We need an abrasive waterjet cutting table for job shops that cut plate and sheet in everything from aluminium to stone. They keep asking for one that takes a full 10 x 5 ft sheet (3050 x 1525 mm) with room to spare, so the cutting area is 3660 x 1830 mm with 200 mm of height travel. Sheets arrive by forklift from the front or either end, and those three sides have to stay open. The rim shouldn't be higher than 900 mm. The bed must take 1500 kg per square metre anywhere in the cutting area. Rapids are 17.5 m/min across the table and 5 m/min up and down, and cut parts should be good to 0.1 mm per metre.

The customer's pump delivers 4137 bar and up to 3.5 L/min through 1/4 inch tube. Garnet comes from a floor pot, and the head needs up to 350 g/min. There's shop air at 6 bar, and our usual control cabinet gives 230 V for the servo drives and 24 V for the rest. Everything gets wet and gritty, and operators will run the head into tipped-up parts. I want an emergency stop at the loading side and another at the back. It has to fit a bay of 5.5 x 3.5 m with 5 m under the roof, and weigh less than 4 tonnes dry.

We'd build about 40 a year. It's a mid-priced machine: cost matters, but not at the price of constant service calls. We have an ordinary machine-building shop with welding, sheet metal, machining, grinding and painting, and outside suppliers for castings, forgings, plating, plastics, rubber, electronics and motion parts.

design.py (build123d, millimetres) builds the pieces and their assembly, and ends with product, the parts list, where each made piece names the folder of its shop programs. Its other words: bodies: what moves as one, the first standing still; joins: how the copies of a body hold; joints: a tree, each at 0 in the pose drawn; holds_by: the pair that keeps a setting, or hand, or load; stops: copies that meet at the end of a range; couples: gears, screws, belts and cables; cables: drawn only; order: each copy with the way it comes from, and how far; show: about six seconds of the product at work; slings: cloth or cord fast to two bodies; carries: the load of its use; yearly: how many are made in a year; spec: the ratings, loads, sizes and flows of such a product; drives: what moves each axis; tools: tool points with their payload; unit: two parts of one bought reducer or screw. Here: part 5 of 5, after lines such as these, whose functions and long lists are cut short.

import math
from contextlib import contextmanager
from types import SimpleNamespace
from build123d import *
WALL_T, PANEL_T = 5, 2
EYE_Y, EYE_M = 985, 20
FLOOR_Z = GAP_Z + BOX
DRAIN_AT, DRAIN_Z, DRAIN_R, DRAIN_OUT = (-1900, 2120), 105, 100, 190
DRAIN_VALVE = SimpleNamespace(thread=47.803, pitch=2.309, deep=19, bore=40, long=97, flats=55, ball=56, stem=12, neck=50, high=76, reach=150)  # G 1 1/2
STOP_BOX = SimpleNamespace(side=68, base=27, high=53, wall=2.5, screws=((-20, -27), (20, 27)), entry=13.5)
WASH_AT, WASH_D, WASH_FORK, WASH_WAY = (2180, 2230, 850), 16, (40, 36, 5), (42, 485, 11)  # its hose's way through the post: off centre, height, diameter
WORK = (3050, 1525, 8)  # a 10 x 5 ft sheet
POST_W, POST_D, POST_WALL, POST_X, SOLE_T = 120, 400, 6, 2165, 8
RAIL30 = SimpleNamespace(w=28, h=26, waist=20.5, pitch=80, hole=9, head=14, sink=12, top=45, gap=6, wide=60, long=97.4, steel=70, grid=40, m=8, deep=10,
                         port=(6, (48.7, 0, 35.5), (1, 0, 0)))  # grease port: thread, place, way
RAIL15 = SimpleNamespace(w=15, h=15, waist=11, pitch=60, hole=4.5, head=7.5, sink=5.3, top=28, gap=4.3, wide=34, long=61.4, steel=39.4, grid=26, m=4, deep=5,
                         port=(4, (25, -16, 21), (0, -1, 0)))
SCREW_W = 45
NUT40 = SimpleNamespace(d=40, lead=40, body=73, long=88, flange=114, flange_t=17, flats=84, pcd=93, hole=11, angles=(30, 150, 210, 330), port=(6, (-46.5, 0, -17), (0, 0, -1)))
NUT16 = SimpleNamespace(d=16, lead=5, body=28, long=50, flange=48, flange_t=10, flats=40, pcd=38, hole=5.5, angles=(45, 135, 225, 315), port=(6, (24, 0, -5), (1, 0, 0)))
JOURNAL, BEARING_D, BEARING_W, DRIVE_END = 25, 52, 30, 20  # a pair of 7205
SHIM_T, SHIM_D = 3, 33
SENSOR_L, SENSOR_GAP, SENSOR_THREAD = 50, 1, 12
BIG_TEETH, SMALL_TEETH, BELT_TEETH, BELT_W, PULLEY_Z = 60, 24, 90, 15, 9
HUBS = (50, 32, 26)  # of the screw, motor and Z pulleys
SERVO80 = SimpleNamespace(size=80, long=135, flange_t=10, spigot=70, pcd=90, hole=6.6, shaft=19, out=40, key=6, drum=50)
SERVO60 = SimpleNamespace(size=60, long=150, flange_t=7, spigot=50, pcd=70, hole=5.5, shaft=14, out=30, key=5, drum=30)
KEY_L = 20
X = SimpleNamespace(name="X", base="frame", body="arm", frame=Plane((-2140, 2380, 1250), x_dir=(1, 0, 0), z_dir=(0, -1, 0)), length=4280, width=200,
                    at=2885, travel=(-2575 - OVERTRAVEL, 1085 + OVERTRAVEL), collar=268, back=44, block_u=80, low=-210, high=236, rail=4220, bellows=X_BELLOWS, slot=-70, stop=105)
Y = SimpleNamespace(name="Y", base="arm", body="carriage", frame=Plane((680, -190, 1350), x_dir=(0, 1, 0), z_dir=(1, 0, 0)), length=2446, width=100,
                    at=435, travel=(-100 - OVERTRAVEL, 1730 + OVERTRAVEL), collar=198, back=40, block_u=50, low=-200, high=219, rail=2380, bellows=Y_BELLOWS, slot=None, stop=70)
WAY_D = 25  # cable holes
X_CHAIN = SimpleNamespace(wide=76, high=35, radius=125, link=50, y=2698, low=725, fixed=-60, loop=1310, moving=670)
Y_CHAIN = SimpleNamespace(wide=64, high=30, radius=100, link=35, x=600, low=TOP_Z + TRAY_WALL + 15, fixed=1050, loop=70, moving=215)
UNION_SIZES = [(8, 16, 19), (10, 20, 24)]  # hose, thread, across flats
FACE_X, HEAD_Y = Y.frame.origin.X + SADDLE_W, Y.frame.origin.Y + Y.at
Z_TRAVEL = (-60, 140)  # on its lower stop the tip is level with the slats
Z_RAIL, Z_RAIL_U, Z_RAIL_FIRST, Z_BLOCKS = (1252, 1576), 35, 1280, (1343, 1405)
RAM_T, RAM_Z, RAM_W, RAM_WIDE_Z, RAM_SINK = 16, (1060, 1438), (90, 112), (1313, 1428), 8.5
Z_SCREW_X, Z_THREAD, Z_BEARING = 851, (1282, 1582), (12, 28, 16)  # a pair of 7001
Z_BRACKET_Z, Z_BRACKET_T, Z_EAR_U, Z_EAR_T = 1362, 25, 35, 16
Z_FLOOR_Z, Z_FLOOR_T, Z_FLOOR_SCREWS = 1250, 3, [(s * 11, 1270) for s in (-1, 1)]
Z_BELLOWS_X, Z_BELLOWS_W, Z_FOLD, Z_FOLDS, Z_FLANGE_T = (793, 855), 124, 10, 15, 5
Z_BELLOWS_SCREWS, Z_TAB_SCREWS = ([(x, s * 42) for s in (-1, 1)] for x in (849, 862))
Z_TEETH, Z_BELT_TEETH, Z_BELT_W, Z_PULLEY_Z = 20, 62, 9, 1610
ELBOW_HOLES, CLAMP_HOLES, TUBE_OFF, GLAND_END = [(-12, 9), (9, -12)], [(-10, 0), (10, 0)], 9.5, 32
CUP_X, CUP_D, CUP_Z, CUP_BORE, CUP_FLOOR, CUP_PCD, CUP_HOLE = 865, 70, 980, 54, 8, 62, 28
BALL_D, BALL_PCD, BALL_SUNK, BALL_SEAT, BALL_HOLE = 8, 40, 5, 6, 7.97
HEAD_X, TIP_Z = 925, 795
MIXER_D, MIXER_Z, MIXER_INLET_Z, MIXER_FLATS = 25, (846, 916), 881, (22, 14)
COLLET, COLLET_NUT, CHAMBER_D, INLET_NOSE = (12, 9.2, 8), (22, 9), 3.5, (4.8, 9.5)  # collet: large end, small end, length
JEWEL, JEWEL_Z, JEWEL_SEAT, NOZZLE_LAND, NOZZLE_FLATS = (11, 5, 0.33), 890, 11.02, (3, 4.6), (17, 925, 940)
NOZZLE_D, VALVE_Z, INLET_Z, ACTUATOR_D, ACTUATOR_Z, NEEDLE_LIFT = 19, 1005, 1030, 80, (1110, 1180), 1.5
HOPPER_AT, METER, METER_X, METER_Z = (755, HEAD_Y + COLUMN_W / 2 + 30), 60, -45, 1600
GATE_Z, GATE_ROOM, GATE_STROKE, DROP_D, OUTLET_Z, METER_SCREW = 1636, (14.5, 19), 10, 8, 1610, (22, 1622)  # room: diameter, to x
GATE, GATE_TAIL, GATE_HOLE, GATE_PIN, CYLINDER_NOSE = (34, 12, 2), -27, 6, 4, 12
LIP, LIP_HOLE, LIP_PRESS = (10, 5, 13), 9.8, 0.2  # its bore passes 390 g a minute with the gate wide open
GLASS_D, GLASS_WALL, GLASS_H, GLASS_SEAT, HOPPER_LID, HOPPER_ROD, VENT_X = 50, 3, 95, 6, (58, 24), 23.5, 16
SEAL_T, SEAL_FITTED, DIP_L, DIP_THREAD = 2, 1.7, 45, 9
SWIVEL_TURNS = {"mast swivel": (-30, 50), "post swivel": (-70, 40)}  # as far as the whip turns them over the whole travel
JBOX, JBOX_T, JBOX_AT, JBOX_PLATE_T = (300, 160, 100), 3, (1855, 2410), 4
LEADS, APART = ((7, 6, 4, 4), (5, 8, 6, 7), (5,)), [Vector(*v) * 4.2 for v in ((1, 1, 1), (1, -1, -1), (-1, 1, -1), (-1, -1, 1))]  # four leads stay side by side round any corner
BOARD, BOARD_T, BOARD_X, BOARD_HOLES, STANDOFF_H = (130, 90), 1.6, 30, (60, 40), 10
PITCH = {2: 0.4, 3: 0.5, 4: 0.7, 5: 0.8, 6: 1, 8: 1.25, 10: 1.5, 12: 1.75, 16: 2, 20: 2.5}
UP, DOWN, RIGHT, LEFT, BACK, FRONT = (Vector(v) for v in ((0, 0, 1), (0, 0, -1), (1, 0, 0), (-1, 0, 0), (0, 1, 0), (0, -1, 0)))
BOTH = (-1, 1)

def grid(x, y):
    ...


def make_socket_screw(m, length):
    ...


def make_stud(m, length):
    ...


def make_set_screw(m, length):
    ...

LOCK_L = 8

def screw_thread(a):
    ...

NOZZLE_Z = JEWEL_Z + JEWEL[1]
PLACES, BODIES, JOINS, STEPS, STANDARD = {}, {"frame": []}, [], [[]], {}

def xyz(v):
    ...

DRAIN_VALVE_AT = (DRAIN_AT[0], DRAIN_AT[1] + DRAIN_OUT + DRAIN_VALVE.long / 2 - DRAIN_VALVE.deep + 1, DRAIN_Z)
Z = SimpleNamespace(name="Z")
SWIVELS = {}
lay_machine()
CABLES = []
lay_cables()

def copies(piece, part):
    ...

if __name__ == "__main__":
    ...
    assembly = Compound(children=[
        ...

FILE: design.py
        *copies("Screw M6x30", make_socket_screw(6, 30)),  # Screw M6x30
        *copies("Screw M6x40", make_socket_screw(6, 40)),  # Screw M6x40
        *copies("Screw M6x70", make_socket_screw(6, 70)),  # Screw M6x70
        *copies("Screw M8x25", make_socket_screw(8, 25)),  # Screw M8x25
        *copies("Screw M8x30", make_socket_screw(8, 30)),  # Screw M8x30
        *copies("Screw M8x55", make_socket_screw(8, 55)),  # Screw M8x55
        *copies("Screw M8x60", make_socket_screw(8, 60)),  # Screw M8x60
        *copies("Screw M10x40", make_socket_screw(10, 40)),  # Screw M10x40
        *copies("Screw M12x35", make_socket_screw(12, 35)),  # Screw M12x35
        *copies("Screw M12x40", make_socket_screw(12, 40)),  # Screw M12x40
        *copies("Screw M12x55", make_socket_screw(12, 55)),  # Screw M12x55
        *copies("Screw M12x110", make_socket_screw(12, 110)),  # Screw M12x110
        *copies("Set screw M4x6", make_set_screw(4, 6)),  # Set screw M4x6
        *copies("Set screw M6x12", make_set_screw(6, 12)),  # Set screw M6x12
        *copies("Stud M4x125", make_stud(4, 125)),  # Stud M4x125
        *copies("Stud M5x190", make_stud(5, 190)),  # Stud M5x190
        *copies("Stud M6x25", make_stud(6, 25)),  # Stud M6x25
        *copies("Stud M12x150", make_stud(12, 150)),  # Stud M12x150
        *copies("Stud M20x100", make_stud(20, 100)),  # Stud M20x100
        *copies("Stud M20x170", make_stud(20, 170)),  # Stud M20x170
    ])

STEEL, STAINLESS, ALUMINIUM = "mild steel S235", "stainless steel 304", "aluminium 6061-T6"
BLACK, GREY, BRIGHT = "#1c1c1e paint", "#b9bbbd paint", "aluminium"
MADE = {
    (STEEL, BLACK): ["Long wall", "End wall", "Floor plate", "Drain plate", "Floor rib", "Foot block", "Middle leg", "Corner leg", "Eye block", "Bed post", "Overflow pipe", "Stop pad",
                     "Armour plate", "Beam", "Beam rib", "Keel", "Arm", "Beam cap", "Arm cap", "X rail bar", "Y rail bar", "X stop block", "Y stop block", "Trough", "Union bracket", "Chain hanger", "Chain shelf",
                     "Lead tray", "Column cover", "Column floor", "Y cover", "Junction box", "Junction front", "Junction door", "Door lug"],
    (STEEL, GREY): ["Long rim", "End rim", "Post", "Post sole", "Ledge", "Base plate", "Prop pad", "Beam foot", "Root plate", "X cover", "X cover floor", "Wash fork"],
    (STEEL, "zinc steel"): ["Bed bearer", "Slat", "Slat carrier A", "Slat carrier B", "Bearing cap", "Motor plate", "Z bearing cap"],
    ("wear steel 450 HB", "steel"): ["Floor liner", "End liner", "Wear cap"],
    ("steel C45", "steel"): ["Screw shim"],
    (STAINLESS, STAINLESS): ["End panel", "Carrier shoe", "X rod", "Y rod", "Tube post", "Breakaway cup", "Spring disc", "Breakaway spring"],
    ("stainless steel 420", STAINLESS): ["Mixing body"],
    ("stainless spring steel 301", STAINLESS): ["Garnet gate"],
    (ALUMINIUM, BRIGHT): ["Left end plate", "Right end plate", "Nose plate", "Bearing cover", "X saddle", "Nut bracket", "Floating block", "X frame", "X tie bar", "Y tie bar", "Ram", "Z stop",
                          "Z nut bracket", "Ram foot", "Head holder", "Meter body", "Hopper lid"],
    (ALUMINIUM, "#242426 paint"): ["Y saddle", "Y frame", "Deck", "Motor floor", "Belt lid", "Motor house", "House lid", "Chain tray", "Mast"],
    ("acetal (POM)", "white plastic"): ["Rod bush", "Strainer"],
    ("ABS", "#1c1c1e plastic"): ["Nose hood", "Belt hood"],
    ("foam", "black rubber"): ["Door gasket"],
    ("acrylic", "clear"): ["Hopper tube"],
    ("FR4", "green"): ["Interface board"],
}


def thread(male, d, start, end, pitch=None):
    point = lambda p: [0, 0, p] if isinstance(p, (int, float)) else xyz(p)
    return {"male": male, "d": d, "pitch": pitch or PITCH[d], "from": point(start), "to": point(end)}


def bought(name, material="steel C45", finish="steel", grams=None, threads=None):
    return {"bought": name, "material": material, "finish": finish, **({"grams": grams} if grams else {}), **({"threads": threads} if threads else {})}


def port_thread(unit):
    m, point, way = unit.port
    return [thread(False, m, point, Vector(point) - Vector(way) * (m + 1))]


def block_threads(r):
    return [thread(False, r.m, (x, y, r.top), (x, y, r.top - r.deep)) for x, y in grid(r.grid / 2, r.grid / 2)] + port_thread(r)


def pulley(teeth, belt, bore, hub):
    return bought(f"timing pulley HTD 5M, {teeth} teeth, {belt} mm belt, bore {bore}, keyway", ALUMINIUM, BRIGHT, threads=[thread(False, 4, (0, hub / 2, 4), (0, bore / 2, 4))])


def ball_screw_set(a):
    name, long = f"ball screw 40 x 40, {screw_thread(a):.0f} mm thread, machined ends, with preloaded nut", screw_thread(a)
    journals = [thread(True, JOURNAL, -BEARING_W + 1, -BEARING_W - LOCK_L, 1.5)] + [thread(True, JOURNAL, long + BEARING_W - 1, long + BEARING_W + LOCK_L + SHIM_T, 1.5)] * (a is X)
    return {f"{a.name} ball screw": bought(name, threads=journals),
            f"{a.name} ball nut": bought(name, threads=port_thread(NUT40))}


def both_parts(pieces, name, grams=(None, None), finishes=("steel", "steel")):
    return {piece: bought(name, finish=finish, grams=g) for piece, g, finish in zip(pieces, grams, finishes)}


Z_SET = "ball screw 16 x 5, 300 mm thread, machined end, with preloaded nut"
VALVE, GATE_CYLINDER = "waterjet on/off valve 4137 bar with air cylinder, spring closed", "air cylinder 16 x 10, double acting, non-rotating rod with wiper and clevis"
BALL_VALVE, BUTTON_BOX = "ball valve G1 1/2, female, lever, DN 40, 25 bar", "push button box 68 x 68 x 53 for one 22 mm button, IP66"
PRESSURE_SWIVEL = "high-pressure swivel joint, 90 degrees, 1/4 to 3/8 inch, 4137 bar, with anti-vibration collet glands; turns under 0.7 N m, bears 30 N m of tilt"
BOUGHT = {
    "Levelling foot": bought("levelling foot M20, 100 mm pad, 40 kN", finish="zinc steel", threads=[thread(True, 20, 34, 105)]),
    "Eye bolt": bought(f"lifting eye bolt DIN 580 M{EYE_M}", finish="blackened steel", threads=[thread(True, EYE_M, 0, -30)]),
    "Work sheet": {**bought("aluminium sheet {} x {} x {}".format(*WORK), ALUMINIUM, BRIGHT), "prop": True},
    "Drain bend": bought("steel pipe bend 1 1/2 inch, one end to weld, one threaded", STEEL, BLACK,
                         threads=[thread(True, DRAIN_VALVE.thread, *[(0, DRAIN_OUT - k * DRAIN_VALVE.deep, DRAIN_Z - FLOOR_Z - WALL_T) for k in (0, 1)], DRAIN_VALVE.pitch)]),
    "Drain valve": bought(BALL_VALVE, "brass CW617N", "nickel", 930,
                          [thread(False, v.thread, (s * v.long / 2, 0, 0), (s * (v.long / 2 - v.deep), 0, 0), v.pitch) for v in [DRAIN_VALVE] for s in BOTH]),
    "Drain handle": bought(BALL_VALVE, STAINLESS, "#c0281e paint", 320),
    "Hose grommet": bought(f"grommet for an {WASH_WAY[2]} mm hole, {POST_WALL} mm deep", "rubber", "black rubber"),
    "Wash nozzle": bought("wash-down nozzle for 8 mm hose", "brass C360", "chrome"),
    "X rail": bought(f"profile rail size 30, {X.rail} mm"),
    "Y rail": bought(f"profile rail size 30, {Y.rail} mm"),
    "Z rail": bought(f"profile rail size 15, {Z_RAIL[1] - Z_RAIL[0]} mm"),
    "Rail block": bought("ball carriage block for profile rail size 30, sealed", grams=880, threads=block_threads(RAIL30)),
    "Z rail block": bought("ball carriage block for profile rail size 15, sealed", grams=180, threads=block_threads(RAIL15)),
    **ball_screw_set(X),
    **ball_screw_set(Y),
    "Z ball screw": bought(Z_SET, threads=[thread(True, 12, 1 - Z_BEARING[2], Z_THREAD[1] - Z_PULLEY_Z, 1)]),
    "Z ball nut": bought(Z_SET, threads=port_thread(NUT16)),
    **{f"Grease nipple M{m}": bought(f"grease nipple M{m}, straight", STAINLESS, STAINLESS, threads=[thread(True, m, 0, -5.5 * m / 6)]) for m in (4, 6)},
    **both_parts(["Thrust bearing inner ring", "Thrust bearing outer ring"], "angular contact ball bearing, matched pair 7205 DB, 25 x 52 x 30"),
    **both_parts(["Z bearing inner ring", "Z bearing outer ring"], "angular contact ball bearing, matched pair 7001 DB, 12 x 28 x 16"),
    "Floating bearing inner ring": {"bought": "BEARING 6003"},
    "Floating bearing outer ring": {"bought": "BEARING 6003"},
    "Lock nut M25": bought("shaft lock nut M25 x 1.5, self-locking", threads=[thread(False, JOURNAL, 0, LOCK_L, 1.5)]),
    "Lock nut M12": bought("shaft lock nut M12 x 1, self-locking", threads=[thread(False, 12, 0, LOCK_L, 1)]),
    **{f"Key {w}": bought(f"parallel key DIN 6885 A {w} x {w} x {KEY_L}") for w in (3, 5, 6)},
    "Screw pulley": pulley(BIG_TEETH, BELT_W, DRIVE_END, HUBS[0]),
    "Motor pulley": pulley(SMALL_TEETH, BELT_W, SERVO80.shaft, HUBS[1]),
    "Z screw pulley": pulley(Z_TEETH, Z_BELT_W, 10, HUBS[2]),
    "Z motor pulley": pulley(Z_TEETH, Z_BELT_W, SERVO60.shaft, HUBS[2]),
    "Belt 450": bought("timing belt HTD 450-5M-15", "rubber", "black rubber"),
    "Belt 310": bought("timing belt HTD 310-5M-9", "rubber", "black rubber"),
    **both_parts(["Servo 750 case", "Servo 750 rotor"], "AC servo motor 230 V 750 W, 2.39 Nm, 3000 rpm, high inertia 2.9 kg cm2, with encoder", (2150, 1150), ("black paint", "steel")),
    **both_parts(["Servo 400 case", "Servo 400 rotor"], "AC servo motor 230 V 400 W, 1.27 Nm, 3000 rpm, with encoder and 24 V brake", (1350, 450), ("black paint", "steel")),
    "Buffer": bought("rubber buffer 20 x 15 with M6 stud", "rubber", "black rubber", threads=[thread(True, 6, 0, -12)]),
    "Switch": bought("inductive proximity sensor M8 x 1, 24 V PNP, 2 mm on all metals", STAINLESS, STAINLESS, threads=[thread(True, 8, 0.4, SENSOR_L - 5, 1)]),
    "Crash switch": bought("precision plunger switch M8 x 1, 24 V, sealed, no pretravel, 6 mm overtravel", STAINLESS, STAINLESS, threads=[thread(True, 8, 6.4, SENSOR_L - 3, 1)]),
    "Switch nut": {"bought": "ISO4035 M8x1", "material": STAINLESS},
    **{f"{a.name} {side} bellows": bought(f"fabric way bellows, {a.bellows.folds} folds, for the {a.name} axis, {side} side", "fabric", "#222224 plastic") for a in (X, Y) for side in ("drive", "far")},
    "Z bellows": bought(f"fabric way bellows, {Z_FOLDS} folds, for the Z axis", "fabric", "#222224 plastic",
                        threads=[thread(False, 4, (x - CUP_X, u, z), (x - CUP_X, u, z + Z_FLANGE_T)) for x, u in Z_BELLOWS_SCREWS for z in [Z_FLOOR_Z - Z_FLOOR_T - RAM_Z[0] - Z_FLANGE_T]]),
    **{f"{a.name} chain {part}": bought(f"cable drag chain {c.high} x {c.wide}, bend radius {c.radius}, with strain-relief combs", "PA6-GF30", "black plastic")
       for a, c in ((X, X_CHAIN), (Y, Y_CHAIN)) for part in ("run", "bow")},
    "Pressure elbow": bought("high-pressure elbow 1/4 inch, 4137 bar, with glands", "stainless steel 316", STAINLESS),
    **{piece: bought(PRESSURE_SWIVEL, "stainless steel 316", STAINLESS) for piece in ("Swivel body", "Swivel spindle")},
    "Whip coupling": bought("high-pressure coupling 3/8 to 1/4 inch, 4137 bar, with anti-vibration collet glands", "stainless steel 316", STAINLESS),
    "Tube clamp": bought("tube clamp 6.4 mm, two-bolt", "PP", "black plastic"),
    "Water valve": bought(VALVE, "stainless steel 316", STAINLESS, 1700, [thread(False, 16, 0, 12, 1.5)]),
    "Valve needle": bought(VALVE, "stainless steel 420", STAINLESS, 120),
    "Nozzle tube": bought("waterjet nozzle tube 19 x 122, hardened, 4137 bar", "stainless steel 420", STAINLESS,
                          threads=[thread(True, 16, 5, MIXER_Z[1] - NOZZLE_Z, 1.5), thread(True, 16, VALVE_Z - NOZZLE_Z, VALVE_Z + 11 - NOZZLE_Z, 1.5)]),
    "Jewel": bought("waterjet orifice 0.33 mm, ruby in a hardened 11 mm mount", "stainless steel 420", STAINLESS),
    "Focusing tube": bought("carbide focusing tube 7.62 x 76.2, bore 1.02", "tool steel O1", "dark grey paint"),
    "Wear insert": bought("carbide mixing chamber insert 7.62 x 18.8", "tool steel O1", "dark grey paint"),
    "Collet": bought("slit collet for a 7.62 focusing tube, clamped by its nut", "brass C360", "brass"),
    "Collet nut": bought("knurled collet nut M16 x 1.5", STAINLESS, STAINLESS, threads=[thread(False, 16, -1, COLLET_NUT[1], 1.5)]),
    "Garnet inlet": bought("abrasive inlet M6, hardened, for 8 mm hose", "stainless steel 420", STAINLESS, threads=[thread(True, 6, 0, -6)]),
    "Hose elbow": bought("elbow hose barb M10 x 1 for 8 mm hose", STAINLESS, STAINLESS, threads=[thread(True, 10, 0, -8, 1)]),
    **{piece: bought(f"push-in bulkhead union for {hose} mm hose, M{m} x 1", "brass C360", "chrome", threads=[thread(True, m, 0, -20, 1)])
       for piece, (hose, m, _) in zip(("Bulkhead union", "Garnet union"), UNION_SIZES)},
    **{piece: bought(f"panel nut M{m} x 1", "brass C360", "chrome", threads=[thread(False, m, 0, 5, 1)]) for piece, (_, m, _) in zip(("Union nut", "Garnet union nut"), UNION_SIZES)},
    **{piece: bought(f"slit cable grommet for a {WAY_D} mm hole, {piece.split()[1]} mm deep", "rubber", "black rubber") for piece in PLACES if piece.startswith("Grommet")},
    **{piece: bought(f"split cable gland grommet IP65 for a {WAY_D} mm hole, leads of {' '.join(map(str, leads))} mm", "rubber", "black rubber")
       for piece, leads in zip(("Axis lead entry", "Head lead entry", "Stop lead entry"), LEADS)},
    "Cable gland": bought("cable gland M16 x 1.5, IP68", "PA6", "black plastic", threads=[thread(True, 16, 0, -8, 1.5)]),
    "Vent filter": bought("sintered vent filter M10 x 1", "sintered bronze", "brass", threads=[thread(True, 10, 0, -7, 1)]),
    "Dip tube": bought(f"threaded tube M10 x 1, {DIP_L} mm", STAINLESS, STAINLESS, threads=[thread(True, 10, 0, DIP_L, 1)]),
    "Hopper seal": bought(f"flat gasket {GLASS_D} x {GLASS_D - 2 * GLASS_WALL} x {SEAL_T}", "rubber NBR", "black rubber"),
    "Gate lip": bought("abrasion-proof rubber hose {} x {}, {} mm".format(*LIP), "rubber NR", "black rubber"),
    "Feed screw": bought("knurled thumb screw DIN 653 M6 x 25", STAINLESS, STAINLESS, threads=[thread(True, 6, 0, -25)]),
    "Gate cylinder": bought(GATE_CYLINDER, STAINLESS, STAINLESS, threads=[thread(True, 16, 6, -CYLINDER_NOSE, 1.5)]),
    "Cylinder nut": bought("panel nut M16 x 1.5", STAINLESS, STAINLESS, threads=[thread(False, 16, 0, 5, 1.5)]),
    "Gate piston": bought(GATE_CYLINDER, STAINLESS, STAINLESS),
    "Ball": {"bought": f"BALL {BALL_D}", "material": "stainless steel 420"},
    "Valve island": bought("air valve terminal 24 V 3 W, a 3/2 and a 5/2 solenoid valve, filter and four sensor inputs", ALUMINIUM, "#242426 plastic", 1500),
    **{piece: bought(f"panel socket M23, keyed, {rating}, for an M20 x 1.5 hole", "brass C360", "chrome", 70, [thread(True, 20, 0, -12, 1.5)])
       for piece, rating in (("Motor socket", "6 pins, 630 V 30 A"), ("Signal socket", "17 pins, 125 V 7 A"))},
    "Socket nut": bought("panel nut M20 x 1.5", "brass C360", "chrome", threads=[thread(False, 20, 0, 5, 1.5)]),
    "Toothed washer": bought("serrated lock washer DIN 6798 A 6.4", STAINLESS, STAINLESS),
    "Earth lug": bought("ring cable lug M6, 2.5 mm2", "copper", "copper"),
    "Stop button": bought("emergency stop button 22 mm, two NC contacts, 24 V 3 A", "PA6", "#c0281e plastic", threads=[thread(True, 22, 0, -13, 1)]),
    "Stop box": bought(BUTTON_BOX, "PC", "grey plastic", threads=[thread(False, 16, *[(0, y - STOP_BOX.side / 2, STOP_BOX.entry) for y in (0, 8)], 1.5)]),
    "Stop box lid": bought(BUTTON_BOX, "PC", "yellow plastic"),
    "Stop button nut": bought("panel nut M22 x 1", "PA6", "black plastic", threads=[thread(False, 22, 0, 5, 1)]),
    "Standoff": bought("hexagon standoff M3 x 10, male and female", "brass C360", "brass", threads=[thread(True, 3, 0, -JBOX_PLATE_T), thread(False, 3, STANDOFF_H, STANDOFF_H - 6)]),
}
PIECES = {name: {"folder": name.lower().replace(" ", "_"), "material": material, "finish": finish} for (material, finish), names in MADE.items() for name in names}


def slide(name, base, body, point, way, travel):
    return {"name": name, "type": "slide", "on": base, "moves": body, "at": xyz(point), "axis": xyz(way), "range": list(travel)}


def spin(name, base, copy, way):
    piece, number = copy.rsplit("-", 1)
    return {"name": name, "type": "hinge", "on": base, "moves": name, "at": xyz(PLACES[piece][int(number) - 1].position), "axis": xyz(way)}


AXES = [(X, "frame", X.frame.x_dir, NUT40), (Y, "arm", Y.frame.x_dir, NUT40), (Z, "carriage", UP, NUT16)]
XY_THRUST = round(2.39 * BIG_TEETH / SMALL_TEETH * 2 * math.pi * 0.9 / (NUT40.lead / 1000), -1)
Z_THRUST = round(1.27 * 2 * math.pi * 0.9 / (NUT16.lead / 1000) - 5, -1)

product = {
    "name": "Cantilever abrasive waterjet table 3660 x 1830",
    "yearly": 40,
    "pieces": {**PIECES, **BOUGHT, **STANDARD},
    "bodies": BODIES,
    "joins": JOINS,
    "joints": [
        slide("X", "frame", "arm", X.frame.from_local_coords((X.at, 0, SCREW_W)), RIGHT, X.travel),
        slide("Y", "arm", "carriage", Y.frame.from_local_coords((Y.at, 0, SCREW_W)), BACK, Y.travel),
        slide("Z", "carriage", "ram", (Z_SCREW_X, HEAD_Y, Z_BRACKET_Z), UP, Z_TRAVEL),
        *[spin(f"{a.name} screw", base, a.screw, way) for a, base, way, _ in AXES],
        *[spin(f"{a.name} rotor", base, a.motor[1], way) for a, base, way, _ in AXES],
        slide("garnet", "carriage", "gate", (*HOPPER_AT, GATE_Z), RIGHT, (0, GATE_STROKE)),
        slide("water", "ram", "needle", (HEAD_X, HEAD_Y, INLET_Z), UP, (0, NEEDLE_LIFT)),
        {"name": "drain", "type": "hinge", "on": "frame", "moves": "drain", "at": xyz(DRAIN_VALVE_AT), "axis": xyz(UP), "range": [0, 90], "holds_by": ["Drain valve-1", "Drain handle-1"]},
        *[{**spin(name, s.base, s.spindle, UP), "range": list(SWIVEL_TURNS[name]), "holds_by": "load"} for name, s in SWIVELS.items()],
    ],
    "stops": [
        *[{"joint": a.name, "at": end, "between": [a.bracket, buffer]} for a in (X, Y) for end, buffer in zip(a.travel, a.buffers)],
        {"joint": "Z", "at": Z_TRAVEL[0], "between": Z.stops},
        {"joint": "Z", "at": Z_TRAVEL[1], "between": [Z.ram, Z.deck]},
    ],
    "couples": [
        *[{"follows": f"{a.name} screw", "drive": a.name, "ratio": -360 / nut.lead, "between": [a.screw, a.nut], "unit": True} for a, _, _, nut in AXES],
        *[{"follows": f"{a.name} rotor", "drive": f"{a.name} screw", "between": [a.small, a.big], "belt": a.belt} for a, _, _, _ in AXES],
    ],
    "slings": [[name, a.base, a.body] for a in (X, Y) for name in a.sleeves] + [[Z.sleeves[0], "carriage", "ram"]],
    "drives": [
        *[{"joint": a.name, "by": a.motor, "rated": XY_THRUST, "peak": 3 * XY_THRUST, "speed": 292} for a in (X, Y)],
        {"joint": "Z", "by": Z.motor, "rated": Z_THRUST, "peak": 3 * Z_THRUST, "speed": 83, "brake": True},
        {"joint": "garnet", "by": ["Gate cylinder-1", "Gate piston-1"], "rated": 90, "peak": 100, "speed": 100},  # at 6 bar
        {"joint": "water", "by": ["Water valve-1", "Valve needle-1"], "rated": 1500, "peak": 1900, "speed": 30},
    ],
    "tools": [{"on": "Focusing tube-1", "at": [HEAD_X, HEAD_Y, TIP_Z], "payload_kg": 6}],
    "carries": [{"on": ["Work sheet-1"], "newtons": 68000}],  # 1500 kg a square metre
    "cables": CABLES,
    "order": STEPS[0],
    "show": [
        {"move": {"X": -1400, "Y": 50, "Z": 120, "mast swivel": -5, "post swivel": -32}, "seconds": 1.3},
        {"move": {"Z": -50}, "seconds": 0.5},
        {"move": {"water": NEEDLE_LIFT, "garnet": GATE_STROKE}, "seconds": 0.2},
        {"move": {"Y": 970, "mast swivel": 20, "post swivel": -22}, "seconds": 1},
        {"move": {"X": 500, "mast swivel": 17, "post swivel": 18}, "seconds": 1.5},
        {"move": {"Y": 50, "mast swivel": 0, "post swivel": 10}, "seconds": 1},
        {"move": {"X": -1400, "mast swivel": -5, "post swivel": -32}, "seconds": 1.5},
        {"move": {"water": 0, "garnet": 0, "Z": 120}, "seconds": 0.5},
        {"move": {"X": 0, "Y": 0, "Z": 0, "mast swivel": 0, "post swivel": 0}, "seconds": 1},
    ],
    "spec": {
        "grams": 3000000,
        "volts": 230,
        "watts": 1900,
        "flows": [
            {"of": "water", "bar": 4137, "in": [HEAD_X + GLAND_END - 8, HEAD_Y, INLET_Z], "out": [HEAD_X, HEAD_Y, JEWEL_Z + 8], "open": {"water": NEEDLE_LIFT}, "shut": {"water": 0}, "bore": 1},
            {"of": "garnet", "bar": 0, "in": [*HOPPER_AT, METER_Z + METER + 10], "out": [HOPPER_AT[0] + METER / 2 + 13, HOPPER_AT[1], OUTLET_Z - 20], "open": {"garnet": GATE_STROKE},
             "shut": {"garnet": 0}, "bore": 2.5},
            {"of": "water", "bar": 0.05, "in": [*DRAIN_AT, FLOOR_Z], "out": xyz(Vector(DRAIN_VALVE_AT) + BACK * 40), "open": {"drain": 90}, "shut": {"drain": 0}, "bore": 35},
        ],
    },
}
